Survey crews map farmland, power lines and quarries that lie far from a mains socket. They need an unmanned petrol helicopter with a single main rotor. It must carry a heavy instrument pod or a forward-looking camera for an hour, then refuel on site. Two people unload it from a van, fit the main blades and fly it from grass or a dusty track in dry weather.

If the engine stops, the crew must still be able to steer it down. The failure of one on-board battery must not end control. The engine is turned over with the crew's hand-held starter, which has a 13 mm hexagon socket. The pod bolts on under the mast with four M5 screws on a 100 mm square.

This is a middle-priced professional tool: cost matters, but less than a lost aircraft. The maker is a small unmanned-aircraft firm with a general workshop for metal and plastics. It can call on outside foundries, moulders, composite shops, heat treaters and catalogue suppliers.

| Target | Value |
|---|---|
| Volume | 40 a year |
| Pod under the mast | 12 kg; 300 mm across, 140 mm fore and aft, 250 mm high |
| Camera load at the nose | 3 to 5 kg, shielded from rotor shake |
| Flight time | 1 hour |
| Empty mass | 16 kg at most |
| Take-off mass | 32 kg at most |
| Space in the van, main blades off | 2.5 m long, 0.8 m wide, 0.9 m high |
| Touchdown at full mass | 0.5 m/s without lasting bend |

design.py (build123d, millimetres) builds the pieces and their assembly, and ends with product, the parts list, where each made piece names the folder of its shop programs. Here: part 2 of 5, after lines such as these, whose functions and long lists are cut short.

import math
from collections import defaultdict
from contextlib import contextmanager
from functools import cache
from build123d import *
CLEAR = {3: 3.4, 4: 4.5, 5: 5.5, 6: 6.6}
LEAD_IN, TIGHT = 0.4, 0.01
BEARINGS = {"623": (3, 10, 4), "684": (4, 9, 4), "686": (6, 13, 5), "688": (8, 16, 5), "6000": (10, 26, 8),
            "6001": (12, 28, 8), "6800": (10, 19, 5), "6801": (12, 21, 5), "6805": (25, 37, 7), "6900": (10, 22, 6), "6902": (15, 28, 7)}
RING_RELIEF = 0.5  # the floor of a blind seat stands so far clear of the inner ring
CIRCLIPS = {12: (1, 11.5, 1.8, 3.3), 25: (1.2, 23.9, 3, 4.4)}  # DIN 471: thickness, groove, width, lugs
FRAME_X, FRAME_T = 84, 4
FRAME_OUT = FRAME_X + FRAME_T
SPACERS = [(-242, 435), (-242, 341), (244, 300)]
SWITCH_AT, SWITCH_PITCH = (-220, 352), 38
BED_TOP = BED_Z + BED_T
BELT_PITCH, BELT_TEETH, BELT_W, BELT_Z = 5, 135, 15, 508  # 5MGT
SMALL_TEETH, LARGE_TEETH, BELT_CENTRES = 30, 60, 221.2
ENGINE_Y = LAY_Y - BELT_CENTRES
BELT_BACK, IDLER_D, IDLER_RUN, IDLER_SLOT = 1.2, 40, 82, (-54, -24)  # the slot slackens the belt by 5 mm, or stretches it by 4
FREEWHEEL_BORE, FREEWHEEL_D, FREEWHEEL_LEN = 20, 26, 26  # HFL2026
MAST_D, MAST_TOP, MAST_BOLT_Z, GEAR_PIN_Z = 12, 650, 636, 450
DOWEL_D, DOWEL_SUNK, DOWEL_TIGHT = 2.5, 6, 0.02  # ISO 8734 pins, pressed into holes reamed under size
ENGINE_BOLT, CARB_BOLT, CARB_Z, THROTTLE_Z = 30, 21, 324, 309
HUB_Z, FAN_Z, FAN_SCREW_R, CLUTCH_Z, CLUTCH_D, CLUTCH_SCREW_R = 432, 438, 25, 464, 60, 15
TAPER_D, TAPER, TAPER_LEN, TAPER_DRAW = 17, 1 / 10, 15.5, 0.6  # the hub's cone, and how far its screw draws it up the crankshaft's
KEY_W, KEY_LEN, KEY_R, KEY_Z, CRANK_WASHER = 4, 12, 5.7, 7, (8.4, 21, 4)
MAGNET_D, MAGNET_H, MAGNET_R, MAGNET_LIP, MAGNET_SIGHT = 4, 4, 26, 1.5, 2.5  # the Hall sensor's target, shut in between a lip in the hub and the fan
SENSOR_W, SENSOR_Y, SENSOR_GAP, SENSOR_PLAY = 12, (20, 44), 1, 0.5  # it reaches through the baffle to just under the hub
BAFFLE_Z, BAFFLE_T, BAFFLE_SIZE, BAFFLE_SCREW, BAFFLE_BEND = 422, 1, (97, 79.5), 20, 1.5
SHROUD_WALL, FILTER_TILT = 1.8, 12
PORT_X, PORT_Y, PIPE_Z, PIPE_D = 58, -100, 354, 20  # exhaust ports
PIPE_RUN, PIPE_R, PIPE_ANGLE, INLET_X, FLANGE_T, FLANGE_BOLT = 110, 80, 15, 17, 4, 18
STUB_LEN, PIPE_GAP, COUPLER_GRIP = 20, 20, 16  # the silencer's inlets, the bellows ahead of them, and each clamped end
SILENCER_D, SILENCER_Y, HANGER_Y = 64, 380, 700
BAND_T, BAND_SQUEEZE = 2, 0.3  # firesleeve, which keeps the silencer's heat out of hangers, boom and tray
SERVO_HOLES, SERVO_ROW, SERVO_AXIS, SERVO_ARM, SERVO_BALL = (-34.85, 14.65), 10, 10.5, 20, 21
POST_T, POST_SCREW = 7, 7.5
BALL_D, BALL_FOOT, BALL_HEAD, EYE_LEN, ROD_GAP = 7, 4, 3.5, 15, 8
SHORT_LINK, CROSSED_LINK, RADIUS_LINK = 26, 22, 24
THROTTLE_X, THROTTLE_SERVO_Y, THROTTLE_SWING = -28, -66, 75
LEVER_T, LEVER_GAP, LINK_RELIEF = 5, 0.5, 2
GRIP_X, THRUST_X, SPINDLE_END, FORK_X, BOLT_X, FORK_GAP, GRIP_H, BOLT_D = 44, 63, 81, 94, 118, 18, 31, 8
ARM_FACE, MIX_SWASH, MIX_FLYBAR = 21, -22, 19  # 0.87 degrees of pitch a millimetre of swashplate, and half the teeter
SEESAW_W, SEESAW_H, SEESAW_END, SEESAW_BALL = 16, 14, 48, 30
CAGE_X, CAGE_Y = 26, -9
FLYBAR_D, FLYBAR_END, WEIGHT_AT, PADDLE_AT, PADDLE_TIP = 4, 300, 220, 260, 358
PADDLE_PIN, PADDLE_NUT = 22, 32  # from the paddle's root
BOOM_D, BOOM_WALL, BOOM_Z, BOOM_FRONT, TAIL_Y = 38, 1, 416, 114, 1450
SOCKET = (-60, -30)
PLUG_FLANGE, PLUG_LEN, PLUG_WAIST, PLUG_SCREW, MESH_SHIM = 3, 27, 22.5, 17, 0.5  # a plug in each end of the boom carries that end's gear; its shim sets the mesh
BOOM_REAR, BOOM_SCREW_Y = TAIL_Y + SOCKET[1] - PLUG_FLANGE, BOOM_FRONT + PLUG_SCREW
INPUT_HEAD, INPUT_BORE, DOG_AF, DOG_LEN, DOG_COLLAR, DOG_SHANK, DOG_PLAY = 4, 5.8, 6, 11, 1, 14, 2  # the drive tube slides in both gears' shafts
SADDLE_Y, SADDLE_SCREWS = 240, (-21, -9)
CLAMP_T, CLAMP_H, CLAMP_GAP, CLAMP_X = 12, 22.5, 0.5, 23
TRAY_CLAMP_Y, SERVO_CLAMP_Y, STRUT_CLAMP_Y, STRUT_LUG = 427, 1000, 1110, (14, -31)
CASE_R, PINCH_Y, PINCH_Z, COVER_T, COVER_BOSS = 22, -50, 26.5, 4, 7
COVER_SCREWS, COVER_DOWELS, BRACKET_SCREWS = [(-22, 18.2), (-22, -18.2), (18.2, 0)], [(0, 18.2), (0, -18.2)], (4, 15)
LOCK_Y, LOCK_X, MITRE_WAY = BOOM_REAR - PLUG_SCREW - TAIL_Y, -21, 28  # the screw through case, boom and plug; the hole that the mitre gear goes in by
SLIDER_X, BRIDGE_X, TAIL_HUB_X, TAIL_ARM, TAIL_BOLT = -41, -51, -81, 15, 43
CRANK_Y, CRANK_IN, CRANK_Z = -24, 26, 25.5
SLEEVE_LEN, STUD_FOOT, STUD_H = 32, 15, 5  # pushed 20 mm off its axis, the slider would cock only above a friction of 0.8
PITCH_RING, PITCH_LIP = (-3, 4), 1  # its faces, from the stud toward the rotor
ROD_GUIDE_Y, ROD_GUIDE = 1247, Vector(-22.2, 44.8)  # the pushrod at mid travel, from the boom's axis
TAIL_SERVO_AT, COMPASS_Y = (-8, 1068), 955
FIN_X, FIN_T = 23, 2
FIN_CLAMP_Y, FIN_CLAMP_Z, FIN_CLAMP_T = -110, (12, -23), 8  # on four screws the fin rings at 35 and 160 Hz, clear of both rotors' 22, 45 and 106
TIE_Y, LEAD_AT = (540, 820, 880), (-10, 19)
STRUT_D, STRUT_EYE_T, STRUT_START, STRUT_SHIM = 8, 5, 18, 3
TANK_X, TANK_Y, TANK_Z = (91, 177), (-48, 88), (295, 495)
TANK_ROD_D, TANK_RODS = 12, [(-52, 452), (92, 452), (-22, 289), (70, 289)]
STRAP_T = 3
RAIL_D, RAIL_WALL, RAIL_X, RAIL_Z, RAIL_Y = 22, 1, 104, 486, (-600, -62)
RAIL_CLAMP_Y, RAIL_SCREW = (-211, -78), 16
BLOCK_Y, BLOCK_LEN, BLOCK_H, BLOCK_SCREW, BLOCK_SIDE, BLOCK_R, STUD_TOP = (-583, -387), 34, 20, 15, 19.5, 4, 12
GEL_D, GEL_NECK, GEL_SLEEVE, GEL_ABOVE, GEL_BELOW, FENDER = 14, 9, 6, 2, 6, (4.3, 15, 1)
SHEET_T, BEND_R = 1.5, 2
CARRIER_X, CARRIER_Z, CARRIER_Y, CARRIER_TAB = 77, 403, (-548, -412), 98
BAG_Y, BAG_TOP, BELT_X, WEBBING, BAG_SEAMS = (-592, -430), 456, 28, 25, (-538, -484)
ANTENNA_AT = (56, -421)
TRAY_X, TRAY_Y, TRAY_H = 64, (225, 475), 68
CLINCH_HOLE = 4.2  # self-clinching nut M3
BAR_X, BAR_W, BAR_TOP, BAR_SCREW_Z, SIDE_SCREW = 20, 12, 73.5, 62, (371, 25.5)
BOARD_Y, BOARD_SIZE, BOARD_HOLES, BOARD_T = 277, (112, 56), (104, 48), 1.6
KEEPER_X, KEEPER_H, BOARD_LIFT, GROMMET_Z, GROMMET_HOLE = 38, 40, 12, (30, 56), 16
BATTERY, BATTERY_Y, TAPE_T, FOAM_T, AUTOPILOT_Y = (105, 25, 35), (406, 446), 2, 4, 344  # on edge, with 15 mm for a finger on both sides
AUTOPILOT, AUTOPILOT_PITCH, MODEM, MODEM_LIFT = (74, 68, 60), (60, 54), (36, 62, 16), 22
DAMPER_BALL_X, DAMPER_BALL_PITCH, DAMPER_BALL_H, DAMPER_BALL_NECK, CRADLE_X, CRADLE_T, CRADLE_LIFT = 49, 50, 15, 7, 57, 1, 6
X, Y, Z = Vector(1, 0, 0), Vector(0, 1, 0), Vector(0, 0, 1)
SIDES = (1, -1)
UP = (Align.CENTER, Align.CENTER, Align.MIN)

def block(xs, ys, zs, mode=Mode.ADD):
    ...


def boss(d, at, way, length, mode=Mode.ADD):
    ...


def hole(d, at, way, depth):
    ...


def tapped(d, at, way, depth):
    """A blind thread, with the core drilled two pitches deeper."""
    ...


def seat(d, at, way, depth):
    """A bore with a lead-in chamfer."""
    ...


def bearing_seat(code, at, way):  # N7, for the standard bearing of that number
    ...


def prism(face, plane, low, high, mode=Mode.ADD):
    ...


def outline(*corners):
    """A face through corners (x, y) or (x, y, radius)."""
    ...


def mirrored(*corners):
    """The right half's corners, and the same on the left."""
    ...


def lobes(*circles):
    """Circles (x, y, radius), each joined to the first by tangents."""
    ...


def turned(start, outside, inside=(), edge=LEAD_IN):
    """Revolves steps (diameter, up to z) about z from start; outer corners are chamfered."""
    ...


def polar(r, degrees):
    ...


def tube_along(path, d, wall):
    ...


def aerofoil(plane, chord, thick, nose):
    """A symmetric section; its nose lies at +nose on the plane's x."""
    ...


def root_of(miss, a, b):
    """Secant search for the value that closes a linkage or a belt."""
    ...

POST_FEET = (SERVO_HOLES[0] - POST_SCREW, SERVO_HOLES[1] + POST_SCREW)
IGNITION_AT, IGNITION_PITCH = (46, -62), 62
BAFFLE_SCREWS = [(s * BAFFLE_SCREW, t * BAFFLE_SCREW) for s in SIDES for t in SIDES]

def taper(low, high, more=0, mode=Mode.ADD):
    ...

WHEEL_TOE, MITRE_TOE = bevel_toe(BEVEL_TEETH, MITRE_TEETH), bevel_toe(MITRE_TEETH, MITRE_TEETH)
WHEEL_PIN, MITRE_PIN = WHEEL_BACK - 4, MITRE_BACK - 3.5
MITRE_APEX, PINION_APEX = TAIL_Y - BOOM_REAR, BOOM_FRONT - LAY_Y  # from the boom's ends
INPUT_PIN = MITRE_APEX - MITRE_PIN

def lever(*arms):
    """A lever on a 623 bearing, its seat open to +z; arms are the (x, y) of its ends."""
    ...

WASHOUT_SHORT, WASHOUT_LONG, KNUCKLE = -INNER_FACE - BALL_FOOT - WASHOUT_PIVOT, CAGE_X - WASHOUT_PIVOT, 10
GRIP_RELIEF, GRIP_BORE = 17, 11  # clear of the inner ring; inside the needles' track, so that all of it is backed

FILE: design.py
def make_blade_grip():
    """Origin as the hub's; the pitch arm reaches back to the mast on the leading side."""
    with BuildPart() as grip:
        prism(outline((GRIP_X, -13), (BOLT_X + 14, -13, 12), (BOLT_X + 14, 13, 12), (GRIP_X, 13)), Plane.XY, -GRIP_H / 2, GRIP_H / 2)
        prism(outline((-5, 16), (GRIP_X, 16, 3.2), (GRIP_X, 11), (76, 11), (76, 13), (52, ARM_FACE, 20), (-5, ARM_FACE)), Plane.XY, -4.5, 4.5)
        block((FORK_X, BOLT_X + 15), (-14, 14), (-FORK_GAP / 2, FORK_GAP / 2), Mode.SUBTRACT)
        bearing_seat("6900", (GRIP_X, 0, 0), X)
        hole(GRIP_RELIEF, (GRIP_X, 0, 0), X, BEARINGS["6900"][2] + 1)
        hole(GRIP_BORE, (GRIP_X, 0, 0), X, THRUST_X - GRIP_X)
        hole(22 - TIGHT, (THRUST_X, 0, 0), X, BOLT_X + 15 - THRUST_X)  # needle thrust bearing and a second 6900
        hole(BOLT_D, (BOLT_X, 0, GRIP_H / 2), -Z, GRIP_H)  # for an ISO 7379 shoulder screw: 425 MPa in bending under the blade's 4.9 kN
        hole(3, (0, ARM_FACE, 0), -Y, 5)
    return grip.part


def make_seesaw():
    with BuildPart() as seesaw:
        w, h = SEESAW_W / 2, SEESAW_H / 2
        prism(outline((w, -SEESAW_END + 12), (w, SEESAW_END - 12), (6, SEESAW_END), (-6, SEESAW_END), (-w, SEESAW_END - 12),
                      (-w, -SEESAW_END + 12), (-6, -SEESAW_END), (6, -SEESAW_END)), Plane.XY, -h, h)
        hole(5, (0, -SEESAW_END, 0), Y, 2 * SEESAW_END)
        for side in SIDES:
            bearing_seat("684", (0, side * SEESAW_END, 0), -side * Y)
            hole(7.5, (0, side * SEESAW_END, 0), -side * Y, BEARINGS["684"][2] + RING_RELIEF)
            block((-w, w), (side * 16, side * 34), (-h, 2 - h), Mode.SUBTRACT)  # clears the mixing arm with the flybar on its stop
        for y in (-SEESAW_BALL, 0, SEESAW_BALL):
            hole(3, (-w, y, 0), X, SEESAW_W)
    return seesaw.part


FLYBAR_ARM_AT = SEESAW_END + 8.5


def make_flybar_arm():
    """Origin at the flybar's middle."""
    face, near = CAGE_X - BALL_FOOT, -SEESAW_END - 1
    with BuildPart() as arm:
        prism(outline((-7, near), (-7, near - 15, 3), (5, near - 15, 5), (face, -42, 12), (face, CAGE_Y + 3.8), (face - 5.5, CAGE_Y + 3.8),
                      (face - 5.5, -40, 6), (10, near, 3)), Plane.XY, -4.5, 8.5)
        block((12, face), (-45, CAGE_Y - 4), (-4.5, 4), Mode.SUBTRACT)  # arches over the mixing arm
        hole(FLYBAR_D + 0.05, (0, near, 0), -Y, 15)
        hole(3, (-7, -FLYBAR_ARM_AT, 0), X, 6)
        hole(3, (face, CAGE_Y, 0), -X, 5.5)
    return arm.part


def rod(d, length):
    with BuildPart() as wire:
        boss(d, (0, 0, 0), Z, length)
    return wire.part


def make_flybar():
    with BuildPart() as bar:
        boss(FLYBAR_D, (0, 0, 0), Z, 2 * FLYBAR_END)
        for side in SIDES:
            hole(2, (-FLYBAR_D / 2, 0, FLYBAR_END + side * (PADDLE_AT + PADDLE_PIN)), X, FLYBAR_D)
    return bar.part


def make_flybar_weight():
    with BuildPart() as weight:
        turned(0, [(10, PADDLE_AT - WEIGHT_AT)], [(FLYBAR_D + 0.1, PADDLE_AT - WEIGHT_AT)])
        hole(3, (5, 0, 6), -X, 4)
    return weight.part


def make_paddle():
    """Origin at the root, the span along z, the nose at +x. A nut in a window takes its pull, and a cross pin holds its angle."""
    span = PADDLE_TIP - PADDLE_AT
    with BuildPart() as paddle:
        loft([aerofoil(Plane.XY.offset(z), chord, thick, nose) for z, chord, thick, nose in ((0, 52, 9, 16), (span - 18, 52, 8, 16), (span, 36, 4, 10))], ruled=True)
        hole(FLYBAR_D + 0.2, (0, 0, 0), Z, FLYBAR_END - PADDLE_AT + 2)
        block((-3.65, 3.65), (-5, 5), (PADDLE_NUT, PADDLE_NUT + 5.4), Mode.SUBTRACT)
        hole(2, (0, -5, PADDLE_PIN), Y, 10)
    return paddle.part


# ======== Boom; clamps are drawn flat about the boom's axis ========
def tube(d, wall, length):
    with BuildPart() as pipe:
        turned(0, [(d, length)], [(d - 2 * wall, length)], edge=0)
    return pipe.part


BOOM_LEN, INPUT_END = BOOM_REAR - BOOM_FRONT, PLUG_LEN + INPUT_HEAD
DRIVE_INSET = INPUT_END + DOG_PLAY + DOG_COLLAR  # of the drive tube's ends in the boom's
DRIVE_LEN = BOOM_LEN - 2 * DRIVE_INSET


def make_boom():
    with BuildPart() as boom:
        add(tube(BOOM_D, BOOM_WALL, BOOM_LEN))
        seat(BOOM_D - 2 * BOOM_WALL, (0, 0, 0), Z, 1)  # leads the O-rings in
        hole(CLEAR[5], (0, 0, PLUG_SCREW), X, BOOM_D)
        hole(CLEAR[5], (0, 0, BOOM_LEN - PLUG_SCREW), -Y, BOOM_D)
    return boom.part


def make_drive_tube():
    with BuildPart() as drive:
        turned(0, [(9.96, DRIVE_LEN)], [(8, DRIVE_LEN)], edge=0)  # play for retaining compound
        for z in (DOG_SHANK / 2, DRIVE_LEN - DOG_SHANK / 2):
            hole(2, (-5, 0, z), X, 10)
    return drive.part


def make_drive_dog():
    """Origin on the drive tube's end, in which it is bonded and pinned. Its greased hexagon takes up saw errors and growth, 2 mm at each end."""
    with BuildPart() as dog:
        turned(-DOG_SHANK, [(7.9, 0), (9.8, DOG_COLLAR), (DOG_AF + 0.6, DOG_COLLAR + DOG_LEN)], edge=0.5)
        with BuildSketch(Plane.XY.offset(DOG_COLLAR)):
            Circle(DOG_AF)
            RegularPolygon((DOG_AF - 0.1) / 2, 6, major_radius=False, mode=Mode.SUBTRACT)
        extrude(amount=DOG_LEN, mode=Mode.SUBTRACT)
        hole(2, (-4, 0, -DOG_SHANK / 2), X, 8)
    return dog.part


def make_input_shaft():
    """Origin as the plug's. Its head and the pinned gear shut both bearings in, so that the gear's place hangs on the plug alone."""
    with BuildPart() as shaft:
        turned(MITRE_TOE - MITRE_APEX, [(10, PLUG_LEN), (12.5, INPUT_END)], [(INPUT_BORE, INPUT_END)])
        hex_socket(DOG_AF, INPUT_END, DOG_LEN + 1)
        hole(3, (-5, 0, -INPUT_PIN), X, 10)
    return shaft.part


def make_boom_plug():
    """Origin on the boom's end; it holds two 6800 bearings. One screw locks plug and boom in the gear case, and the land round it backs the boom's wall."""
    land, (_, outside, width) = BOOM_D - 2 * BOOM_WALL - 0.1, BEARINGS["6800"]
    with BuildPart() as plug:
        turned(-PLUG_FLANGE, [(BOOM_D - 0.03, 0), (land, 3), (PLUG_WAIST, PLUG_SCREW - 5), (land, PLUG_SCREW + 5), (PLUG_WAIST, PLUG_LEN)],
               [(outside - TIGHT, width - PLUG_FLANGE), (16, PLUG_LEN - width), (outside - TIGHT, PLUG_LEN)], edge=0)
        chamfer([edge for edge in plug.edges().filter_by(GeomType.CIRCLE) if edge.center().Z in (-PLUG_FLANGE, PLUG_LEN)
                 or edge.center().Z == PLUG_SCREW + 5 and edge.radius > PLUG_WAIST / 2 + 1], LEAD_IN)
        hole(5, (0, 0, PLUG_SCREW), X, BOOM_D)
    return plug.part


def make_bearing_cup():
    with BuildPart() as cup:
        turned(0, [(35.6, 3.4), (32, 6.6), (35.6, 10)], [(16, 6.5), (29, 10)], edge=0)
        bearing_seat("6800", (0, 0, 0), Z)
    return cup.part


def half_clamp(face):
    prism(face, Plane.XY, -CLAMP_T / 2, CLAMP_T / 2)
    hole(BOOM_D, (0, 0, -CLAMP_T / 2), Z, CLAMP_T)


def make_boom_clamp():
    with BuildPart() as clamp:
        half_clamp(mirrored((CLAMP_X + 4.5, CLAMP_GAP), (CLAMP_X + 4.5, CLAMP_H, 1.5)))
        for side in SIDES:
            hole(CLEAR[3], (side * CLAMP_X, CLAMP_H, 0), -Y, CLAMP_H)
    return clamp.part


def make_boom_saddle():
    with BuildPart() as saddle:
        half_clamp(mirrored((FRAME_X, -27), (FRAME_X, -3), (68, -3, 3), (60, -17, 5), (38, -17, 5), (CLAMP_X + 6, -CLAMP_GAP, 2)))
        for side in SIDES:
            tapped(3, (side * CLAMP_X, -CLAMP_GAP, 0), -Y, 9)
            for z in SADDLE_SCREWS:
                tapped(4, (side * FRAME_X, z, 0), -side * X, 12)
    return saddle.part


def make_strut_clamp():
    lug, drop = STRUT_LUG
    with BuildPart() as clamp:
        half_clamp(mirrored((lug, drop - 6, 2), (lug, -CLAMP_H, 2.5), (CLAMP_X + 4.5, -CLAMP_H, 1.5), (CLAMP_X + 4.5, -CLAMP_GAP)))
        for side in SIDES:
            tapped(3, (side * CLAMP_X, -CLAMP_GAP, 0), -Y, 12)
            tapped(4, (side * lug, drop, 0), -side * X, 9)
    return clamp.part


HANGER_DROP = BOOM_Z - PIPE_Z
HANGER_R = SILENCER_D / 2 + 7
HANGER_PINCH = HANGER_DROP + HANGER_R + 4


def make_silencer_hanger():
    with BuildPart() as hanger:
        with BuildSketch(mode=Mode.PRIVATE) as face:
            with Locations((0, -HANGER_DROP)):
                Circle(HANGER_R)
            add(mirrored((12, -40), (12, -22), (CLAMP_X + 4.5, -16), (CLAMP_X + 4.5, -CLAMP_GAP)))
            add(mirrored((7, -HANGER_PINCH - 4, 2), (7, -HANGER_DROP)))
            fillet([v for v in face.vertices() if abs(math.hypot(v.X, v.Y + HANGER_DROP) - HANGER_R) < 0.01 and abs(v.X) < 13], 1.5)
        half_clamp(face.sketch)
        hole(SILENCER_D + 2 * (BAND_T - BAND_SQUEEZE), (0, -HANGER_DROP, -CLAMP_T / 2), Z, CLAMP_T)
        block((-1, 1), (-HANGER_PINCH - 5, -HANGER_DROP), (-CLAMP_T, CLAMP_T), Mode.SUBTRACT)
        hole(CLEAR[3], (-7, -HANGER_PINCH, 0), X, 14)
        for side in SIDES:
            tapped(3, (side * CLAMP_X, -CLAMP_GAP, 0), -Y, 11)
    return hanger.part


GPS_Y, GPS_H = 38, 58


def make_antenna_block():
    """Origin on the hanger's clamp; hollow, open below."""
    with BuildPart() as mount:
        with BuildSketch():
            with Locations((0, GPS_Y - 10)):
                RectangleRounded(36, 76, 3)
        extrude(amount=GPS_H)
        with BuildSketch():
            RectangleRounded(2 * CLAMP_X + 9, CLAMP_T, 2)
        extrude(amount=3)
        block((-16, 16), (9, 2 * GPS_Y - 12), (0, GPS_H - 2), Mode.SUBTRACT)
        block((-16, 16), (-8, 9), (3, GPS_H - 2), Mode.SUBTRACT)
        hole(8, (0, GPS_Y - 10, GPS_H), -Z, 3)
        for side in SIDES:
            hole(5.3, (side * CLAMP_X, 0, 0), Z, 3)  # for steel sleeves
    return mount.part


SERVO_PLATE_T = 3
SERVO_PLATE_TAPS = [(TAIL_SERVO_AT[0] + POST_T / 2, TAIL_SERVO_AT[1] + h) for h in POST_FEET]


def make_servo_plate():
    with BuildPart() as plate:
        with BuildSketch():
            add(mirrored((20, COMPASS_Y - 28, 4), (20, SERVO_CLAMP_Y - 18, 6), (CLAMP_X + 6, SERVO_CLAMP_Y - 8, 4), (CLAMP_X + 6, SERVO_CLAMP_Y + 8, 4), (13, SERVO_CLAMP_Y + 22, 8),
                         (13, STRUT_CLAMP_Y - 20, 8), (CLAMP_X + 6, STRUT_CLAMP_Y - 8, 4), (CLAMP_X + 6, STRUT_CLAMP_Y + 8, 4)))
            with Locations(*[(side * CLAMP_X, y) for side in SIDES for y in (SERVO_CLAMP_Y, STRUT_CLAMP_Y)]):
                Circle(CLEAR[3] / 2, mode=Mode.SUBTRACT)
            with Locations((0, COMPASS_Y)):
                RectangleRounded(20, 36, 5, mode=Mode.SUBTRACT)
            with Locations((0, TAIL_SERVO_AT[1] + sum(SERVO_HOLES) / 2)):
                SlotOverall(44, 12, rotation=90, mode=Mode.SUBTRACT)
            with Locations(*SERVO_PLATE_TAPS):
                Circle(1.5, mode=Mode.SUBTRACT)
        extrude(amount=SERVO_PLATE_T)
    return plate.part


STRUT_FROM = Vector(FRAME_OUT + STRUT_SHIM + STRUT_EYE_T / 2, *SPACERS[2])
STRUT_TO = Vector(STRUT_LUG[0] + STRUT_EYE_T / 2, STRUT_CLAMP_Y, BOOM_Z + STRUT_LUG[1])
STRUT_SPLAY = math.degrees(math.asin((STRUT_FROM.X - STRUT_TO.X) / (STRUT_TO - STRUT_FROM).length))
STRUT_WAY = X.rotate(Axis.Y, STRUT_SPLAY)
STRUT_LEN = round((STRUT_TO - STRUT_FROM).length - 2 * STRUT_START - 1)


def make_strut():
    return tube(STRUT_D, 1, STRUT_LEN)


def make_strut_end():
    """An eye about z, screwed down tight, and a socket into which the strut is bonded."""
    along = lambda t, h=0: tuple(Vector(t, h).rotate(Axis.Z, -STRUT_SPLAY))[:2]
    eye, half, neck, mouth = STRUT_EYE_T / 2, STRUT_D / 2 + 1.5, STRUT_START - 2, 2 * STRUT_START
    with BuildPart() as end:
        prism(outline((-half, -eye), (11, -eye, 3), along(neck, -half), along(mouth, -half), along(mouth, half), along(neck, half), (11, eye, 3), (-half, eye)), Plane.XZ, -half, half)
        hole(4.1, (0, 0, -eye), Z, STRUT_EYE_T)
        hole(STRUT_D + 0.1, STRUT_WAY * STRUT_START, STRUT_WAY, STRUT_START + 1)
    return end.part


def make_rod_guide():
    """Drawn flat about the boom's axis, +y toward the pushrod, whose span it halves: the rod then rings at 180 Hz and buckles at 230 N."""
    bar, reach = math.hypot(*LEAD_AT), ROD_GUIDE.length
    with BuildPart() as guide:
        prism(mirrored((10, 14), (10, 20), (3, 29.5)), Plane.XY, -8, 8)
        prism(lobes((0, reach, 4.5), (0, 26, 3)), Plane.XY, -2.5, 2.5)
        with BuildPart(mode=Mode.SUBTRACT):  # the tie's way over a bar
            for more, mode in ((2.5, Mode.ADD), (0, Mode.SUBTRACT)):
                prism(lobes((0, 0, BOOM_D / 2 + more), (0, bar, 2.4 + more)), Plane.XY, -2.7, 2.7, mode)
        for side in SIDES:
            block((side * 5, side * 12), (10, 21), (-2.7, 2.7), Mode.SUBTRACT)
        hole(BOOM_D, (0, 0, -8), Z, 16)
        hole(4.5, (0, reach, -2.5), Z, 5)
    return guide.part


# ======== Tail; origins where the drive tube's axis meets the tail shaft's ========
def case_side():
    return outline((SOCKET[1], -CASE_R), (CASE_R, -CASE_R, CASE_R - 0.5), (CASE_R, CASE_R, CASE_R - 0.5), (SOCKET[1], CASE_R))


def make_tail_case():
    with BuildPart() as case:
        prism(case_side(), Plane.YZ, -CASE_R, CASE_R)
        with BuildSketch(Plane.XZ.offset(-SOCKET[1])) as socket:
            Circle(CASE_R - 0.2)
            RectangleRounded(16, 2 * PINCH_Z + 8, 2)
            fillet([v for v in socket.vertices() if abs(abs(v.X) - 8) < 0.01 and abs(v.Y) < CASE_R], 4.5)
        extrude(amount=SOCKET[1] - SOCKET[0])
        for side in SIDES:
            prism(outline((-38, side * CASE_R, 4.5), (-20, side * CASE_R), (-20, side * 40), (-38, side * 40)), Plane.YZ, -CASE_R, CASE_R, Mode.SUBTRACT)
        seat(BOOM_D, (0, SOCKET[0], 0), Y, SOCKET[1] - SOCKET[0] + MESH_SHIM)
        hole(MITRE_WAY, (0, SOCKET[1], 0), Y, 12)
        hole(10, (LOCK_X, LOCK_Y, 0), -X, 1)
        hole(CLEAR[5], (LOCK_X, LOCK_Y, 0), X, 4)
        block((-0.75, 0.75), (SOCKET[0], SOCKET[1] - 6), (-35, 35), Mode.SUBTRACT)
        prism(outline((-23, -14.5, 4.5), (14.5, -14.5, 14), (14.5, 14.5, 14), (-23, 14.5, 4.5)), Plane.YZ, -CASE_R, 15, Mode.SUBTRACT)
        hole(16 - TIGHT, (15, 0, 0), X, 5)  # 688 bearing
        for side in SIDES:
            hole(CLEAR[3], (-8, PINCH_Y, side * PINCH_Z), X, 16)
        hole(4, (CASE_R, -MITRE_PIN, 0), -X, 7)  # to grease it
        hole(12, (20, 0, 0), X, 0.6)
        for y, z in COVER_SCREWS:
            tapped(3, (-CASE_R, y, z), X, 7.5)
        for y, z in COVER_DOWELS:
            hole(DOWEL_D - DOWEL_TIGHT, (-CASE_R, y, z), X, DOWEL_SUNK)
        for x in BRACKET_SCREWS:
            tapped(3, (x, CRANK_Y, CASE_R), -Z, 5)
    return case.part


def make_tail_cover():  # drawn flat, the inside face on z = 0; two dowels keep its bearing in line with the case's
    with BuildPart() as cover:
        prism(case_side(), Plane.XY, -COVER_T, 0)
        boss(22, (0, 0, 0), -Z, COVER_BOSS)
        bearing_seat("688", (0, 0, 0), -Z)
        hole(12, (0, 0, 0), -Z, COVER_BOSS)
        for x, y in COVER_SCREWS:
            hole(CLEAR[3], (x, y, 0), -Z, COVER_T)
        for x, y in COVER_DOWELS:
            hole(DOWEL_D, (x, y, 0), -Z, COVER_T)
    return cover.part


def make_tail_shaft():  # z runs toward the rotor
    with BuildPart() as shaft:
        turned(-20, [(8, -15), (10, MITRE_TOE), (8, 7 - TAIL_HUB_X)])
        for z in (MITRE_PIN, -TAIL_HUB_X):
            hole(3, (-4, 0, z), X, 8)
    return shaft.part


TAIL_GRIP_X, TAIL_THRUST_X, TAIL_STUB, TAIL_LINK_T, TAIL_HALF, TAIL_RELIEF = 9, 16, 26, 5.8, 9, 10.5


def make_tail_hub():  # z runs along the blades
    with BuildPart() as hub:
        turned(-TAIL_STUB, [(6, -TAIL_GRIP_X), (8, -7), (14, 7), (8, TAIL_GRIP_X), (6, TAIL_STUB)], edge=0.3)
        hole(8.02, (-7, 0, 0), X, 14)
        hole(3, (0, -7, 0), Y, 14)
        for side in SIDES:
            tapped(4, (0, 0, side * TAIL_STUB), -side * Z, 8.5)
    return hub.part


def make_tail_grip():  # x runs along the blade, z along the shaft
    h = TAIL_HALF
    with BuildPart() as grip:
        prism(outline((TAIL_GRIP_X, 0.5 - h), (TAIL_BOLT + 7, 0.5 - h, 7), (TAIL_BOLT + 7, h - 0.5, 7), (TAIL_GRIP_X, h - 0.5)), Plane.XY, -h, h)
        prism(outline((TAIL_GRIP_X, 7), (20, 7), (20, h - 0.5), (TAIL_GRIP_X + 6, 11.5, 3), (TAIL_GRIP_X + 6, TAIL_ARM + 4), (TAIL_GRIP_X, TAIL_ARM + 4)), Plane.XY, -4, 4)
        block((28, TAIL_BOLT + 8), (-h, h), (-3, 3), Mode.SUBTRACT)
        bearing_seat("686", (TAIL_GRIP_X, 0, 0), X)
        hole(TAIL_RELIEF, (TAIL_GRIP_X, 0, 0), X, BEARINGS["686"][2] + RING_RELIEF)
        hole(8, (TAIL_GRIP_X, 0, 0), X, 10)
        hole(13 - TIGHT, (TAIL_THRUST_X, 0, 0), X, TAIL_BOLT + 8 - TAIL_THRUST_X)  # thrust bearing and a second 686
        hole(4, (TAIL_BOLT, 0, h), -Z, 2 * h)
        hole(3, (TAIL_GRIP_X, TAIL_ARM, 0), X, 6)
    return grip.part


def make_pitch_sleeve():  # origin under the pitch ring's stud
    with BuildPart() as sleeve:
        turned(-4, [(14.5, -2), (12, SLIDER_X - BRIDGE_X + 4), (10.5, SLEEVE_LEN - 4)], [(8.05, SLEEVE_LEN - 4)], edge=0.3)
    return sleeve.part


def make_pitch_ring():  # its lip, on the rotor's side, draws the bearing against the blades' pull, and lies captive between bearing and bridge
    low, high = PITCH_RING
    with BuildPart() as ring:
        prism(lobes((0, 0, 13), (0, STUD_FOOT - 3, 5)), Plane.XY, low, high)
        block((-6, 6), (STUD_FOOT, STUD_FOOT + 3), (low, high), Mode.SUBTRACT)
        seat(BEARINGS["6801"][1] - TIGHT, (0, 0, low), Z, high - low - PITCH_LIP)
        hole(18, (0, 0, low), Z, high - low)
        hole(3, (0, STUD_FOOT, 0), -Y, 6)
    return ring.part


def make_pitch_bridge():
    with BuildPart() as bridge:
        with BuildSketch() as face:
            Circle(8.5)
            Rectangle(6, 2 * TAIL_ARM + 8)
            fillet([v for v in face.vertices() if abs(abs(v.X) - 3) < 0.01 and abs(v.Y) < 9], 2.5)
        extrude(amount=4, both=True)
        seat(11.95, (0, 0, -4), Z, 8)
        for side in SIDES:
            hole(3, (-3, side * TAIL_ARM, 0), X, 6)
    return bridge.part


def make_pitch_link():
    length = BRIDGE_X - TAIL_HUB_X
    with BuildPart() as link:
        with BuildSketch():
            SlotCenterToCenter(length, 7)
            with GridLocations(length, 0, 2, 1):
                Circle(2.03, mode=Mode.SUBTRACT)
        extrude(amount=TAIL_LINK_T / 2, both=True)
    return link.part


CRANK_HUB, CRANK_DROP = LEVER_T + BEARINGS["623"][2], CRANK_Z - STUD_FOOT - STUD_H + 1.5


def make_bellcrank():  # on two bearings; its socket reaches down to the slider's ball
    with BuildPart() as crank:
        lever((CRANK_IN, 0), (0, -CRANK_Y))
        boss(14, (0, 0, LEVER_T), Z, CRANK_HUB - LEVER_T)
        seat(10 - TIGHT, (0, 0, CRANK_HUB), -Z, CRANK_HUB - 1)
        boss(7.6, (0, -CRANK_Y, 0), -Z, CRANK_DROP)
        hole(3, (CRANK_IN, 0, 0), Z, LEVER_T)
        hole(5.05, (0, -CRANK_Y, LEVER_T), -Z, LEVER_T + CRANK_DROP)
    return crank.part


def make_crank_bracket():
    with BuildPart() as bracket:
        with BuildSketch():
            add(outline((SLIDER_X - 6, -5.5, 5), (20, -5.5, 3), (20, 5.5, 3), (SLIDER_X - 6, 5.5, 5)))
            with Locations(*[(x, 0) for x in BRACKET_SCREWS]):
                Circle(CLEAR[3] / 2, mode=Mode.SUBTRACT)
            with Locations((SLIDER_X, 0)):
                Circle(1.5, mode=Mode.SUBTRACT)
        extrude(amount=CRANK_Z - LEVER_GAP - CASE_R)
    return bracket.part


def make_fin():
    with BuildPart() as fin:
        with BuildSketch():
            add(outline((-165, -4, 25), (-22, -228, 6), (58, -228, 6), (-14, -52, 30), (-8, 0, 20), (-32, 30, 20), (-12, 78, 5), (-76, 78, 8)))
            add(outline((-82, -60, 4), (-44, -150, 4), (-38, -60, 4)), mode=Mode.SUBTRACT)
            add(outline((-22, -108, 3), (-22, -182, 4), (14, -182, 4)), mode=Mode.SUBTRACT)
            with Locations((PINCH_Y, PINCH_Z), (PINCH_Y, -PINCH_Z), *[(FIN_CLAMP_Y, z) for z in FIN_CLAMP_Z]):
                Circle(CLEAR[3] / 2, mode=Mode.SUBTRACT)
        extrude(amount=FIN_T)
    return fin.part

def make_fin_clamp():
    """Drawn flat about the boom's axis, its pad toward the fin; the fin's lower screw draws the slit shut."""
    (upper, lower), ring, half, lug = FIN_CLAMP_Z, BOOM_D / 2 + 2.5, FIN_CLAMP_T / 2, -10
    with BuildPart() as clamp:
        with BuildSketch() as face:
            Circle(ring)
            add(outline((lug, lower - 4), (FIN_X, lower - 4), (FIN_X, upper + 4), (0, upper + 4), (lug, 0)))
            fillet([v for v in face.vertices() if abs(math.hypot(v.X, v.Y) - ring) < 0.01 and abs(v.Y) > upper], 3.2)
        extrude(amount=half, both=True)
        hole(BOOM_D, (0, 0, -half), Z, FIN_CLAMP_T)
        block((-0.75, 0.75), (lower - 5, 0), (-half, half), Mode.SUBTRACT)
        hole(3, (FIN_X, upper, 0), -X, FIN_X / 2)
        hole(CLEAR[3], (FIN_X, lower, 0), -X, FIN_X)
        hole(3, (0, lower, 0), -X, -lug)
    return clamp.part


# ======== Exhaust ========
PIPE_SLANT = (PORT_X - INLET_X - 2 * PIPE_R * (1 - math.cos(math.radians(PIPE_ANGLE)))) / math.sin(math.radians(PIPE_ANGLE))
PIPE_END = SILENCER_Y - STUB_LEN - PIPE_GAP
PIPE_TAIL = PIPE_END - PORT_Y - PIPE_RUN - 2 * PIPE_R * math.sin(math.radians(PIPE_ANGLE)) - PIPE_SLANT * math.cos(math.radians(PIPE_ANGLE))


def make_header():
    with BuildPart() as header:
        with BuildLine() as path:
            line = Line((0, 0), (0, PIPE_RUN))
            for turn, run in ((PIPE_ANGLE, PIPE_SLANT), (-PIPE_ANGLE, PIPE_TAIL)):
                bend = JernArc(line @ 1, line % 1, PIPE_R, turn)
                line = Line(bend @ 1, bend @ 1 + (bend % 1) * run)
        tube_along(path.wire(), PIPE_D, 0.8)
    return header.part


def make_header_flange():
    with BuildPart() as flange:
        with BuildSketch():
            add(lobes((0, 0, 15), (FLANGE_BOLT, 0, 6.5), (-FLANGE_BOLT, 0, 6.5)))
            Circle(PIPE_D / 2 + 0.1, mode=Mode.SUBTRACT)
            with GridLocations(2 * FLANGE_BOLT, 0, 2, 1):
                Circle(CLEAR[5] / 2, mode=Mode.SUBTRACT)
        extrude(amount=FLANGE_T)
    return flange.part


# ======== Tank cradles, payload rails and trays ========
def make_upper_strap():
    (front, z), (rear, _) = TANK_RODS[:2]
    with BuildPart() as strap:
        with BuildSketch():
            with Locations(((front + rear) / 2, z)):
                SlotCenterToCenter(rear - front, 18)
                with GridLocations(30, 0, 4, 1):
                    SlotOverall(22, 8, mode=Mode.SUBTRACT)
            with Locations(*TANK_RODS[:2]):
                Circle(CLEAR[4] / 2, mode=Mode.SUBTRACT)
        extrude(amount=STRAP_T)
    return strap.part


def make_lower_strap():
    (front, z), (rear, _) = TANK_RODS[2:]
    with BuildPart() as strap:
        with BuildSketch():
            with Locations(((front + rear) / 2, z)):
                half = (rear - front) / 2
                add(mirrored((half + 12, -8, 7), (half - 6, 30, 10)))
                with Locations((0, 11)), GridLocations(26, 0, 3, 1):
                    Circle(9, mode=Mode.SUBTRACT)
            with Locations(*TANK_RODS[2:]):
                Circle(CLEAR[4] / 2, mode=Mode.SUBTRACT)
        extrude(amount=STRAP_T)
    return strap.part


def make_payload_rail():
    return tube(RAIL_D, RAIL_WALL, RAIL_Y[1] - RAIL_Y[0])


def make_rail_clamp():
    """Drawn flat about the rail's axis, +x outboard; the screw at +y draws the slit shut."""
    half = RAIL_X - FRAME_OUT
    with BuildPart() as clamp:
        prism(outline((-half, -22), (half, -22, 4), (half, 22, 4), (-half, 22)), Plane.XY, -11, 11)
        seat(RAIL_D, (0, 0, 11), -Z, 22)
        block((-0.75, 0.75), (0, 22), (-11, 11), Mode.SUBTRACT)
        for side in SIDES:
            hole(CLEAR[4], (half, side * RAIL_SCREW, 0), -X, 2 * half)
            hole(7.5, (half, side * RAIL_SCREW, 0), -X, 4)
    return clamp.part


def half_block(face, way):
    """Drawn flat about the rail's axis; two studs draw cap and block together."""
    prism(face, Plane.XY, -BLOCK_LEN / 2, BLOCK_LEN / 2)
    prism(mirrored((BLOCK_SIDE, -BLOCK_LEN / 2, BLOCK_R), (BLOCK_SIDE, BLOCK_LEN / 2, BLOCK_R)), Plane.XZ, -2 * BLOCK_H, 2 * BLOCK_H, Mode.INTERSECT)
    hole(RAIL_D, (0, 0, BLOCK_LEN / 2), -Z, BLOCK_LEN)
    return [(side * BLOCK_SCREW, way * CLAMP_GAP, 0) for side in SIDES]


def make_payload_block():
    with BuildPart() as clamp:
        for at in half_block(mirrored((BLOCK_SIDE, -BLOCK_H, 1.5), (BLOCK_SIDE, -CLAMP_GAP)), -1):
            hole(CLEAR[4], at, -Y, BLOCK_H)
    return clamp.part


def make_payload_cap():
    with BuildPart() as clamp:
        for at in half_block(mirrored((BLOCK_SIDE, CLAMP_GAP), (BLOCK_SIDE, BLOCK_H - 3, 3), (0, BLOCK_H + 3, 45)), 1):
            tapped(4, at, Y, STUD_TOP + 1)
    return clamp.part


def sheet_section(*corners, t=SHEET_T, r=BEND_R):
    """A strip of sheet along its middle line, bent at each inner corner."""
    with BuildSketch() as strip:
        with BuildLine():
            FilletPolyline(*corners, radius=r + t / 2)
        trace(line_width=t)
    return strip.sketch


CARRIER_RISE, TAB_W, CARRIER_SIDE = RAIL_Z - BLOCK_H - FENDER[2] - GEL_ABOVE - CARRIER_Z, 18, 22
GEL_LEN = GEL_ABOVE + SHEET_T + GEL_BELOW


def carrier_side(low, knee, high):
    """The tray's side: stations along the aircraft, against three heights."""
    (front, rear), (a, b), w = CARRIER_Y, BLOCK_Y, TAB_W / 2
    return [(front, low), (rear, low), (rear, low + 10), (rear - 36, low + 10), (b + w, knee - 4), (b + w, high), (b - w, high), (b - w, knee),
            (rear - 50, low + CARRIER_SIDE), (front + 20, low + CARRIER_SIDE), (a + w, knee), (a + w, high), (a - w, high), (a - w, knee - 4), (front, low + 10)]


def carrier_floor_cuts():
    with BuildSketch() as cuts:
        with Locations(*[(side * BELT_X, BAG_Y[1] - 19) for side in SIDES]):
            RectangleRounded(WEBBING + 2, 16, 1)
        with Locations(ANTENNA_AT):
            Circle(3.25)  # SMA bulkhead
    return cuts.sketch


def make_payload_tray():
    x, top = CARRIER_X + SHEET_T / 2, CARRIER_RISE - SHEET_T / 2
    with BuildPart() as tray:
        prism(sheet_section((-CARRIER_TAB, top), (-x, top), (-x, SHEET_T / 2), (x, SHEET_T / 2), (x, top), (CARRIER_TAB, top)), Plane.XZ, 300, 700)
        prism(outline(*carrier_side(0, CARRIER_RISE - 8, CARRIER_RISE)), Plane.YZ, -CARRIER_TAB, CARRIER_TAB, Mode.INTERSECT)
        prism(carrier_floor_cuts(), Plane.XY, 0, SHEET_T, Mode.SUBTRACT)
        for side in SIDES:
            for y in BLOCK_Y:
                hole(GEL_NECK, (side * (RAIL_X - BLOCK_SCREW), y, CARRIER_RISE), -Z, SHEET_T)
    return tray.part


TRAY_HOLES = ([(side * x, y) for side in SIDES for x, y in ((CLAMP_X, SADDLE_Y), (CLAMP_X, TRAY_CLAMP_Y), (KEEPER_X, TRAY_CLAMP_Y))]
              + [(s * BOARD_HOLES[0] / 2, BOARD_Y + t * BOARD_HOLES[1] / 2) for s in SIDES for t in SIDES])
TRAY_RELIEF = BEND_R + SHEET_T + 1
DAMPER_BALLS = [(s * DAMPER_BALL_X, t * DAMPER_BALL_PITCH / 2) for s in SIDES for t in SIDES]
AUTOPILOT_SCREWS = [(s * AUTOPILOT_PITCH[0] / 2, t * AUTOPILOT_PITCH[1] / 2) for s in SIDES for t in SIDES]
CRADLE_WALL_X, BAR_ENDS, BAR_FOOT = AUTOPILOT[0] / 2 + 1.5, (TRAY_Y[0] + SHEET_T, TRAY_Y[1] - SHEET_T), BAR_SCREW_Z - 6


def make_avionics_tray():
    (front, rear), m = TRAY_Y, SHEET_T / 2
    with BuildPart() as tray:
        prism(sheet_section((m - TRAY_X, TRAY_H), (m - TRAY_X, m), (TRAY_X - m, m), (TRAY_X - m, TRAY_H)), Plane.XZ, TRAY_RELIEF - rear, -front - TRAY_RELIEF)
        prism(sheet_section((front + m, TRAY_H), (front + m, m), (rear - m, m), (rear - m, TRAY_H)), Plane.YZ, TRAY_RELIEF - TRAY_X, TRAY_X - TRAY_RELIEF)
        for x, y in TRAY_HOLES:
            hole(CLEAR[3], (x, y, 0), Z, SHEET_T)
        for x, y in DAMPER_BALLS:
            hole(DAMPER_BALL_NECK, (x, AUTOPILOT_Y + y, 0), Z, SHEET_T)
        for y, z, inward in zip(TRAY_Y, GROMMET_Z, (Y, -Y)):
            hole(GROMMET_HOLE, (0, y, z), inward, SHEET_T)
            hole(CLEAR[3], (BAR_X, y, BAR_SCREW_Z), inward, SHEET_T)
        hole(CLEAR[3], (TRAY_X, *SIDE_SCREW), -X, SHEET_T)
    return tray.part


def make_tray_bar():
    """Origin as the tray's. It ties the end walls together, and keeps the autopilot from leaving its mounts."""
    (front, rear), m = BAR_ENDS, SHEET_T / 2
    with BuildPart() as bar:
        prism(sheet_section((front + m, BAR_FOOT), (front + m, BAR_TOP - m), (rear - m, BAR_TOP - m), (rear - m, BAR_FOOT)), Plane.YZ, BAR_X - BAR_W / 2, BAR_X + BAR_W / 2)
        hole(CLINCH_HOLE, (BAR_X, front, BAR_SCREW_Z), Y, rear - front)
    return bar.part


def cradle_floor_cuts():
    with BuildSketch() as cuts:
        RectangleRounded(AUTOPILOT_PITCH[0] - 10, AUTOPILOT_PITCH[1] - 4, 6)
        with Locations(*AUTOPILOT_SCREWS):
            Circle(CLEAR[3] / 2)
    return cuts.sketch


def make_autopilot_cradle():  # origin on the tray's floor; it hangs between the damper balls
    m = CRADLE_T / 2
    half = [(CRADLE_WALL_X + m, CRADLE_LIFT + m), (CRADLE_WALL_X + m, DAMPER_BALL_H + m), (CRADLE_X, DAMPER_BALL_H + m)]
    with BuildPart() as cradle:
        prism(sheet_section(*[(-x, z) for x, z in half[::-1]], *half, t=CRADLE_T, r=CRADLE_T), Plane.XZ, -AUTOPILOT[1] / 2, AUTOPILOT[1] / 2)
        prism(cradle_floor_cuts(), Plane.XY, CRADLE_LIFT, CRADLE_LIFT + CRADLE_T, Mode.SUBTRACT)
        for x, y in DAMPER_BALLS:
            hole(DAMPER_BALL_NECK, (x, y, DAMPER_BALL_H), Z, CRADLE_T)
    return cradle.part


def make_tank_pad():
    with BuildPart() as pad:
        with BuildSketch():
            RectangleRounded(90, 24, 3)
        extrude(amount=TANK_X[0] - FRAME_OUT)
    return pad.part


def make_battery_keeper():
    with BuildPart() as keeper:
        with BuildSketch():
            RectangleRounded(2 * KEEPER_X + 14, 64, 6)
            with GridLocations(2 * KEEPER_X, 0, 2, 1):
                Circle(CLEAR[3] / 2, mode=Mode.SUBTRACT)
            SlotOverall(64, 18, mode=Mode.SUBTRACT)
        extrude(amount=SHEET_T)
    return keeper.part


def make_power_board():
    with BuildPart() as board:
        with BuildSketch():
            Rectangle(*BOARD_SIZE)
            with GridLocations(*BOARD_HOLES, 2, 2):
                Circle(1.6, mode=Mode.SUBTRACT)
        extrude(amount=BOARD_T)
    return board.part


# ======== Standard parts ========
def hex_socket(across, top, depth):
    with BuildSketch(Plane.XY.offset(top)) as socket:
        RegularPolygon(across / 2, 6, major_radius=False)
    extrude(socket.sketch, amount=-depth, mode=Mode.SUBTRACT)


def make_cap_screw(d, length):  # ISO 4762
    head, key = {3: (5.5, 2.5), 4: (7, 3), 5: (8.5, 4), 6: (10, 5), 8: (13, 6)}[d]
    with BuildPart() as screw:
        turned(-length, [(d, 0), (head, d)], edge=0)
        hex_socket(key, d, d / 2)
    return screw.part


def make_button_screw(d, length):  # ISO 7380
    head, high, key = {3: (5.7, 1.65, 2), 4: (7.6, 2.2, 2.5)}[d]
    with BuildPart() as screw:
        revolve(Plane.XZ * outline((0, -length), (d / 2, -length), (d / 2, 0), (head / 2, 0), (head / 2, 0.2 * high), (0.4 * head, 0.65 * high),
                                   (0.27 * head, high), (0, high)), Axis.Z)
        hex_socket(key, high, 0.6 * high)
    return screw.part


def make_set_screw(d, length):  # ISO 4026
    with BuildPart() as screw:
        turned(-length, [(d, 0)], edge=0.35)
        hex_socket(d / 2, 0, length / 2)
    return screw.part


def make_shoulder_screw(length):  # 4 mm shoulder, M3
    with BuildPart() as screw:
        turned(-length - 5, [(3, -length), (4, 0), (7, 3)], edge=0)
        hex_socket(2.5, 3, 2)
    return screw.part


def make_blade_bolt():  # ISO 7379, 8 x 30 with M6; the shoulder stops short, so that the nut clamps the fork
    with BuildPart() as screw:
        turned(-41, [(6, -32.6), (4.6, -30), (BOLT_D - 0.02, 0), (13, 5.5)], edge=0)
        hex_socket(4, 5.5, 3.3)
    return screw.part


def make_shanked_screw(d, plain, length):  # a socket head, and a ground shank through the whole joint
    with BuildPart() as screw:
        turned(-length, [(d, -plain), (d - 0.02, 0), (1.5 * d + 1, d)], edge=0)
        hex_socket(d - 1, d, d / 2)
    return screw.part


def make_circlip(d):  # DIN 471, in its groove
    thick, groove, width, lug = CIRCLIPS[d]
    with BuildPart() as clip:
        with BuildSketch():
            with Locations((0, 0.2 * width)):
                Circle(groove / 2 + 0.8 * width)
            Rectangle(3 * lug, groove, align=(Align.CENTER, Align.MAX))
            Circle(groove / 2 + lug, mode=Mode.INTERSECT)
            Circle(groove / 2, mode=Mode.SUBTRACT)
            Rectangle(lug, groove, align=(Align.CENTER, Align.MAX), mode=Mode.SUBTRACT)
            with Locations(*[(side * lug, -groove / 2 - lug / 4) for side in SIDES]):
                Circle(lug / 4.4, mode=Mode.SUBTRACT)  # for the pliers
        extrude(amount=thick)
    return clip.part


def make_stud(length):  # threaded rod
    with BuildPart() as stud:
        turned(-length, [(4, 0)], edge=0)
    return stud.part


def make_lock_nut(d):  # ISO 10511
    across, flats, high = {3: (5.5, 2.4, 4), 4: (7, 3.2, 5), 5: (8, 4.7, 6.2), 6: (10, 5.2, 7)}[d]
    with BuildPart() as nut:
        with BuildSketch():
            RegularPolygon(across / 2, 6, major_radius=False)
        extrude(amount=flats)
        boss(0.92 * across, (0, 0, 0), Z, high)
        hole(d, (0, 0, 0), Z, high)
    return nut.part


def make_clinch_nut():
    with BuildPart() as nut:
        boss(6.3, (0, 0, 0), Z, 1.5)
        boss(CLINCH_HOLE, (0, 0, 0), -Z, 0.9)
        hole(3, (0, 0, -0.9), Z, 2.4)
    return nut.part


def make_ring(bore, outside, length):  # washers, shims and sleeves
    return tube(outside, (outside - bore) / 2, length)


def make_spring_pin(d, length):  # ISO 8752
    return make_ring(0.6 * d, d, length)


def make_thin_nut():  # ISO 4035 M6 x 0.75
    with BuildPart() as thin:
        with BuildSketch():
            RegularPolygon(5, 6, major_radius=False)
            Circle(3, mode=Mode.SUBTRACT)
        extrude(amount=3.2)
    return thin.part


def make_standoff(length):
    with BuildPart() as standoff:
        with BuildSketch():
            RegularPolygon(2.75, 6, major_radius=False)
            Circle(1.5, mode=Mode.SUBTRACT)
        extrude(amount=length)
    return standoff.part


def make_o_ring(bore, cord):
    with BuildPart() as ring:
        Torus((bore + cord) / 2, cord / 2)
    return ring.part


def make_inner_ring(code):
    bore, outside, width = BEARINGS[code]
    return make_ring(bore, bore + 0.32 * (outside - bore), width)


def make_outer_ring(code):
    """With the balls and both seals."""
    bore, outside, width = BEARINGS[code]
    seal, rim = bore + 0.32 * (outside - bore) + 0.1, outside - 0.24 * (outside - bore)
    with BuildPart() as ring:
        turned(0, [(outside, width)], [(rim, 0.3), (seal, width - 0.3), (rim, width)], edge=0)
    return ring.part


def make_freewheel():
    with BuildPart() as cup:
        turned(0, [(FREEWHEEL_D, FREEWHEEL_LEN)], [(FREEWHEEL_BORE - 0.02, FREEWHEEL_LEN)])
    return cup.part


def make_swash_ball():
    with BuildPart() as ball:
        Sphere(9)
        Box(20, 20, 10, mode=Mode.INTERSECT)
        Hole(MAST_D / 2)
    return ball.part


def make_swash_race():
    with BuildPart() as race:
        Cylinder(11, 7)
        Sphere(9.03, mode=Mode.SUBTRACT)
    return race.part


def make_key():  # DIN 6885 A
    with BuildPart() as key:
        with BuildSketch(Plane.YZ):
            SlotOverall(KEY_LEN, KEY_W, rotation=90)
        extrude(amount=KEY_W)
    return key.part


# ======== Ball links: the eye's axis is z, the shank runs along +x ========
def make_link_ball():
    with BuildPart() as ball:
        Sphere(BALL_D / 2)
        boss(4.2, (0, 0, -BALL_FOOT), Z, BALL_FOOT + BALL_HEAD)
        Hole(1.525)
    return ball.part


def link_eye(place):
    with Locations(place):
        Cylinder(5, 3)
        Sphere(BALL_D / 2 + 0.03, mode=Mode.SUBTRACT)


def make_ball_link():
    with BuildPart() as link:
        boss(2.8, (4, 0, 0), X, 3)
        boss(5, (6, 0, 0), X, EYE_LEN - 6)
        link_eye(Location())
        hole(3, (EYE_LEN, 0, 0), -X, 8.5)
    return link.part


def make_short_link(length, twist):
    with BuildPart() as link:
        boss(2.8, (4, 0, 0), X, length - 8)
        boss(4, (7, 0, 0), X, length - 14)
        link_eye(Location())
        link_eye(Pos(length, 0, 0) * Rot(twist, 0, 0))
    return link.part


def make_radius_link():
    with BuildPart() as link:
        prism(outline((4, -2), (RADIUS_LINK, -4.5), (RADIUS_LINK, 4.5), (4, 2)), Plane.XY, -1.4, 1.4)
        boss(7.5, (RADIUS_LINK, 0.1 - KNUCKLE / 2, 0), Y, KNUCKLE - 0.2)
        link_eye(Location())
        hole(4.05, (RADIUS_LINK, -KNUCKLE / 2, 0), Y, KNUCKLE)
    return link.part


def make_ball_stud():
    with BuildPart() as stud:
        turned(-3.5, [(3, 0), (5, 1.5), (3, STUD_H)], edge=0)
        with Locations((0, 0, STUD_H)):
            Sphere(2.5)
    return stud.part


# ======== Servo: the output's axis is z, the ears' undersides lie on z = 0 ========
def make_servo_case():
    middle = sum(SERVO_HOLES) / 2
    with BuildPart() as case:
        with BuildSketch(Plane.XY.offset(-26.7)):
            with Locations((middle, 0)):
                RectangleRounded(40.4, 20, 1)
        extrude(amount=36.7)
        with BuildSketch():
            with Locations((middle, 0)):
                RectangleRounded(54.5, 20, 1.6)
                with GridLocations(SERVO_HOLES[1] - SERVO_HOLES[0], SERVO_ROW, 2, 2):
                    Circle(1.7, mode=Mode.SUBTRACT)
        extrude(amount=2.5)
        boss(13, (0, 0, 10), Z, 1.6)
        hole(6, (0, 0, 11.6), -Z, 6)
    return case.part


def spline(d):  # 25 teeth
    return outline(*[polar(d / 2 - 0.25 * (k % 2), k * 360 / 50) for k in range(50)])


def make_servo_output():
    with BuildPart() as output:
        turned(5.7, [(5.9, 11.8)], edge=0)
        prism(spline(5.9), Plane.XY, 11.8, 15.5)
        hole(3, (0, 0, 15.5), -Z, 6)
    return output.part


def make_servo_arm():
    face = SERVO_BALL - BALL_FOOT
    with BuildPart() as arm:
        turned(11.8, [(10, face)], edge=0)
        prism(lobes((0, 0, 5), (SERVO_ARM, 0, 3.5)), Plane.XY, face - 4.5, face)
        prism(spline(5.94), Plane.XY, 11, 15.5, Mode.SUBTRACT)
        hole(3.2, (0, 0, face), -Z, 2)
        hole(3, (SERVO_ARM, 0, face), -Z, 4.5)
    return arm.part


# ======== Engine; origins on the crankshaft's axis ========
CRANK_SHOULDER, CYLINDER_Z, PLUG_Z = HUB_Z - BED_TOP, 50, 55
CRANK_NOSE, CRANK_THREAD = TAPER_LEN - 1, 18
PLUG_AT, PLUG_WAY = (78, -12), (0.8, -0.6)


def make_crankcase():
    with BuildPart() as engine:
        with BuildSketch():
            RectangleRounded(76, 76, 8)
        extrude(amount=12)
        turned(12, [(72, BAFFLE_Z - BED_TOP), (44, CRANK_SHOULDER - 1)], edge=3)
        with BuildSketch():
            SlotOverall(54, 30, rotation=90)
        extrude(amount=CARB_Z - BED_TOP)
        for s in SIDES:
            z = CYLINDER_Z - 4 * s
            boss(46, (0, 0, z), s * X, 88)
            for x in range(40, 88, 5):  # cooling fins
                boss(64 if x < 80 else 56, (s * x, 0, z), s * X, 1.6)
            way = Vector(s * PLUG_WAY[0], PLUG_WAY[1], 0)
            plug = Vector(s * PLUG_AT[0], PLUG_AT[1], PLUG_Z)
            boss(18, plug - way * 12, way, 26)
            hole(20, plug + way * 12, way, 20)  # the plug's seat, faced through the fins
            boss(9, plug, way, 26)  # spark plug
            port = Vector(s * PORT_X, PORT_Y - ENGINE_Y, PIPE_Z - BED_TOP)
            block((port.X - 13, port.X + 13), (10, port.Y - 9), (port.Z - 12, z))
            block((port.X - 24.5, port.X + 24.5), (port.Y - 10, port.Y), (port.Z - 13, port.Z + 13))
            hole(18, port, -Y, 24)
            for t in SIDES:
                hole(5, port + X * t * FLANGE_BOLT, -Y, 10)
                hole(5, (s * ENGINE_BOLT, t * ENGINE_BOLT, 0), Z, 10)
            hole(4, (0, s * CARB_BOLT, CARB_Z - BED_TOP), Z, 10)
        for x, y in BAFFLE_SCREWS:
            hole(4, (x, y, BAFFLE_Z - BED_TOP), -Z, 9)
        block((-SENSOR_W / 2, SENSOR_W / 2), SENSOR_Y, (70, CRANK_SHOULDER - SENSOR_GAP))  # Hall sensor in its holder; it looks up at the magnet
        hole(18, (0, 0, CARB_Z - BED_TOP), Z, 20)
        hole(20.05, (0, 0, CRANK_SHOULDER), -Z, 70)
    return engine.part


def make_crankshaft():  # origin as the hub's, which stops short of the shoulder and overhangs the nose
    with BuildPart() as crank:
        turned(-69.9, [(20, -1)], edge=0)
        taper(-1, CRANK_NOSE, TAPER * TAPER_DRAW)
        with BuildSketch(Plane.YZ.offset(KEY_R)):
            with Locations((0, KEY_Z)):
                SlotOverall(KEY_LEN, KEY_W, rotation=90)
        extrude(amount=KEY_W, mode=Mode.SUBTRACT)
        hole(8, (0, 0, CRANK_NOSE), -Z, CRANK_THREAD)
    return crank.part


def make_timing_magnet():
    with BuildPart() as magnet:
        Cylinder(MAGNET_D / 2, MAGNET_H, align=UP)
    return magnet.part


FILTER_WAY = Vector(polar(1, FILTER_TILT)[1], 0, -polar(1, FILTER_TILT)[0])
CARB_DROP, CARB_H = THROTTLE_Z - CARB_Z, 30


def make_carburettor():  # origin on its flange
    with BuildPart() as carb:
        block((-17, 17), (-16, 16), (-CARB_H, 0))
        with BuildSketch():
            SlotOverall(54, 30, rotation=90)
        extrude(amount=-4)
        boss(32, Vector(0, 0, -CARB_H) - FILTER_WAY * 4, FILTER_WAY, 24)
        hole(18, (0, 0, 0), -Z, CARB_H)
        hole(18, Vector(0, 0, -CARB_H) - FILTER_WAY * 4, FILTER_WAY, 24)
        hole(5.05, (-17, 0, CARB_DROP), X, 32)
        hole(6, (0, -16, CARB_DROP), Y, 7.5)
        for side in SIDES:
            hole(CLEAR[4], (0, side * CARB_BOLT, 0), -Z, 4)
    return carb.part


def make_throttle_shaft():  # z runs out to the lever
    face = -THROTTLE_X - BALL_FOOT
    with BuildPart() as shaft:
        turned(-14.9, [(5, 17.2), (9, face)], edge=0)
        prism(lobes((0, 0, 4.5), (SERVO_ARM, 0, 3.5)), Plane.XY, face - 4.5, face)
        hole(3, (SERVO_ARM, 0, face), -Z, 4.5)
    return shaft.part


def make_air_filter():
    with BuildPart() as cone:
        turned(0, [(40, 18), (64, 23)], [(32, 23)], edge=1)
        rows = []
        for z, r in ((23, 30), (71, 22)):
            rows.append(Plane.XY.offset(z) * outline(*[polar(r - 3 * (k % 2), k * 360 / 56) for k in range(56)]))  # pleats
        loft(rows, ruled=True)
        turned(71, [(47, 75)], edge=1)
        hole(32, (0, 0, 0), Z, 68)
    return cone.part


def make_fuel_tee():  # origin on the carburettor's face
    with BuildPart() as tee:
        turned(-6, [(6, 0), (9, 14), (14, 42)], edge=0)
        boss(5, (-16, 0, 36), X, 32)
        for side in SIDES:
            boss(9, (side * 16, 0, 36), -side * X, 8)  # hose nut
        hole(2.5, (-16, 0, 36), X, 32)
        hole(2.5, (0, 0, -6), Z, 42)
    return tee.part


def make_plug_cap():
    with BuildPart() as cap:
        turned(0, [(15, 20)], edge=1)
        boss(10, (0, 0, 14), X, 16)
        hole(8.8, (0, 0, 0), Z, 14)
    return cap.part


def make_ignition():
    with BuildPart() as box:
        with BuildSketch():
            RectangleRounded(40, 50, 3)
        extrude(amount=22)
        with BuildSketch():
            RectangleRounded(16, IGNITION_PITCH + 8, 3)
            with GridLocations(0, IGNITION_PITCH, 1, 2):
                Circle(CLEAR[3] / 2, mode=Mode.SUBTRACT)
        extrude(amount=3)
    return box.part


def make_switch():  # origin on the frame's outer face
    with BuildPart() as switch:
        with BuildSketch():
            RectangleRounded(24, 48, 9)
            with GridLocations(0, SWITCH_PITCH, 1, 2):
                Circle(CLEAR[3] / 2, mode=Mode.SUBTRACT)
        extrude(amount=2.5)
        block((-6, 6), (-11, 11), (-18, 0))
        block((-3.5, 3.5), (-10, -2), (2.5, 7))
    return switch.part


def make_silencer():
    r = SILENCER_D / 2
    with BuildPart() as can:
        revolve(Plane.XZ * outline((0, 0), (r - 4, 0), (r, 4), (r, 420), (11, 610), (10, 610), (r - 1, 420), (r - 1, 4), (0, 4)), Axis.Z)
        with BuildLine(Plane.YZ) as outlet:  # turned down, away from the struts
            bend = JernArc((0, 610), (0, 1), 25, -45)
            Line(bend @ 1, bend @ 1 + (bend % 1) * 10)
        tube_along(outlet.wire(), 22, 1)
        for side in SIDES:
            boss(PIPE_D, (side * INLET_X, 0, 0), -Z, STUB_LEN)
            hole(PIPE_D - 2, (side * INLET_X, 0, 4), -Z, STUB_LEN + 4)
    return can.part


def make_exhaust_coupler():  # origin at the header's end; the bellows take up 3 mm of growth
    folds = [(PIPE_D + 1.2 + 6 * (k % 2), 2 * k + 3) for k in range(9)]
    with BuildPart() as coupler:
        turned(-COUPLER_GRIP, [(PIPE_D + 4, -4), *folds, (PIPE_D + 1.2, PIPE_GAP + 4), (PIPE_D + 4, PIPE_GAP + COUPLER_GRIP)], [(PIPE_D, PIPE_GAP + COUPLER_GRIP)], edge=0)
        for z in (2 - COUPLER_GRIP, PIPE_GAP + COUPLER_GRIP - 10):
            block((-6, 6), (PIPE_D / 2 + 1, PIPE_D / 2 + 7), (z, z + 8))  # the band clamps' screws
    return coupler.part


# ======== Belt, pulleys and bevel gears ========
def belt_legs(idler_out):
    """Clockwise from the small pulley, x toward the large one: each wheel's centre, radius, heading in, wrap and the straight run after it."""
    small, large = (teeth * BELT_PITCH / (2 * math.pi) for teeth in (SMALL_TEETH, LARGE_TEETH))
    wheels = [(Vector(0, 0), small), (Vector(IDLER_RUN, idler_out), -IDLER_D / 2 - BELT_BACK), (Vector(BELT_CENTRES, 0), large)]
    runs = []
    for (a, ra), (b, rb) in zip(wheels, wheels[1:] + wheels[:1]):
        lean = math.asin((ra - rb) / (b - a).length)
        runs.append((math.atan2((b - a).Y, (b - a).X) - lean, (b - a).length * math.cos(lean)))
    return [(centre, r, before, abs(r) * (math.copysign(1, r) * (before - after) % math.tau), run)
            for (centre, r), (before, _), (after, run) in zip(wheels, runs[-1:] + runs, runs)]


IDLER_OUT = root_of(lambda out: sum(wrap + run for *_, wrap, run in belt_legs(out)) - BELT_TEETH * BELT_PITCH, 30, 32)
BELT_LEGS = belt_legs(IDLER_OUT)


def on_belt(s, h):
    """The point s along the pitch line, and h outside it."""
    s %= BELT_TEETH * BELT_PITCH
    for centre, r, heading, wrap, run in BELT_LEGS:
        if s <= wrap + run:
            break
        s -= wrap + run
    turn, on = heading - min(s, wrap) / r, max(s - wrap, 0)
    return centre.X - (r + h) * math.sin(turn) + on * math.cos(turn), centre.Y + (r + h) * math.cos(turn) + on * math.sin(turn)


def belt_start(wheel):
    return sum(wrap + run for *_, wrap, run in BELT_LEGS[:wheel])


def belt_phase(wheel):
    """Turns a pulley so that a groove meets a tooth of the belt."""
    tooth = Vector(on_belt((belt_start(wheel) // BELT_PITCH + 6.5) * BELT_PITCH, 0)) - BELT_LEGS[wheel][0]
    return Rot(0, 0, 90 + math.degrees(math.atan2(tooth.Y, tooth.X)))
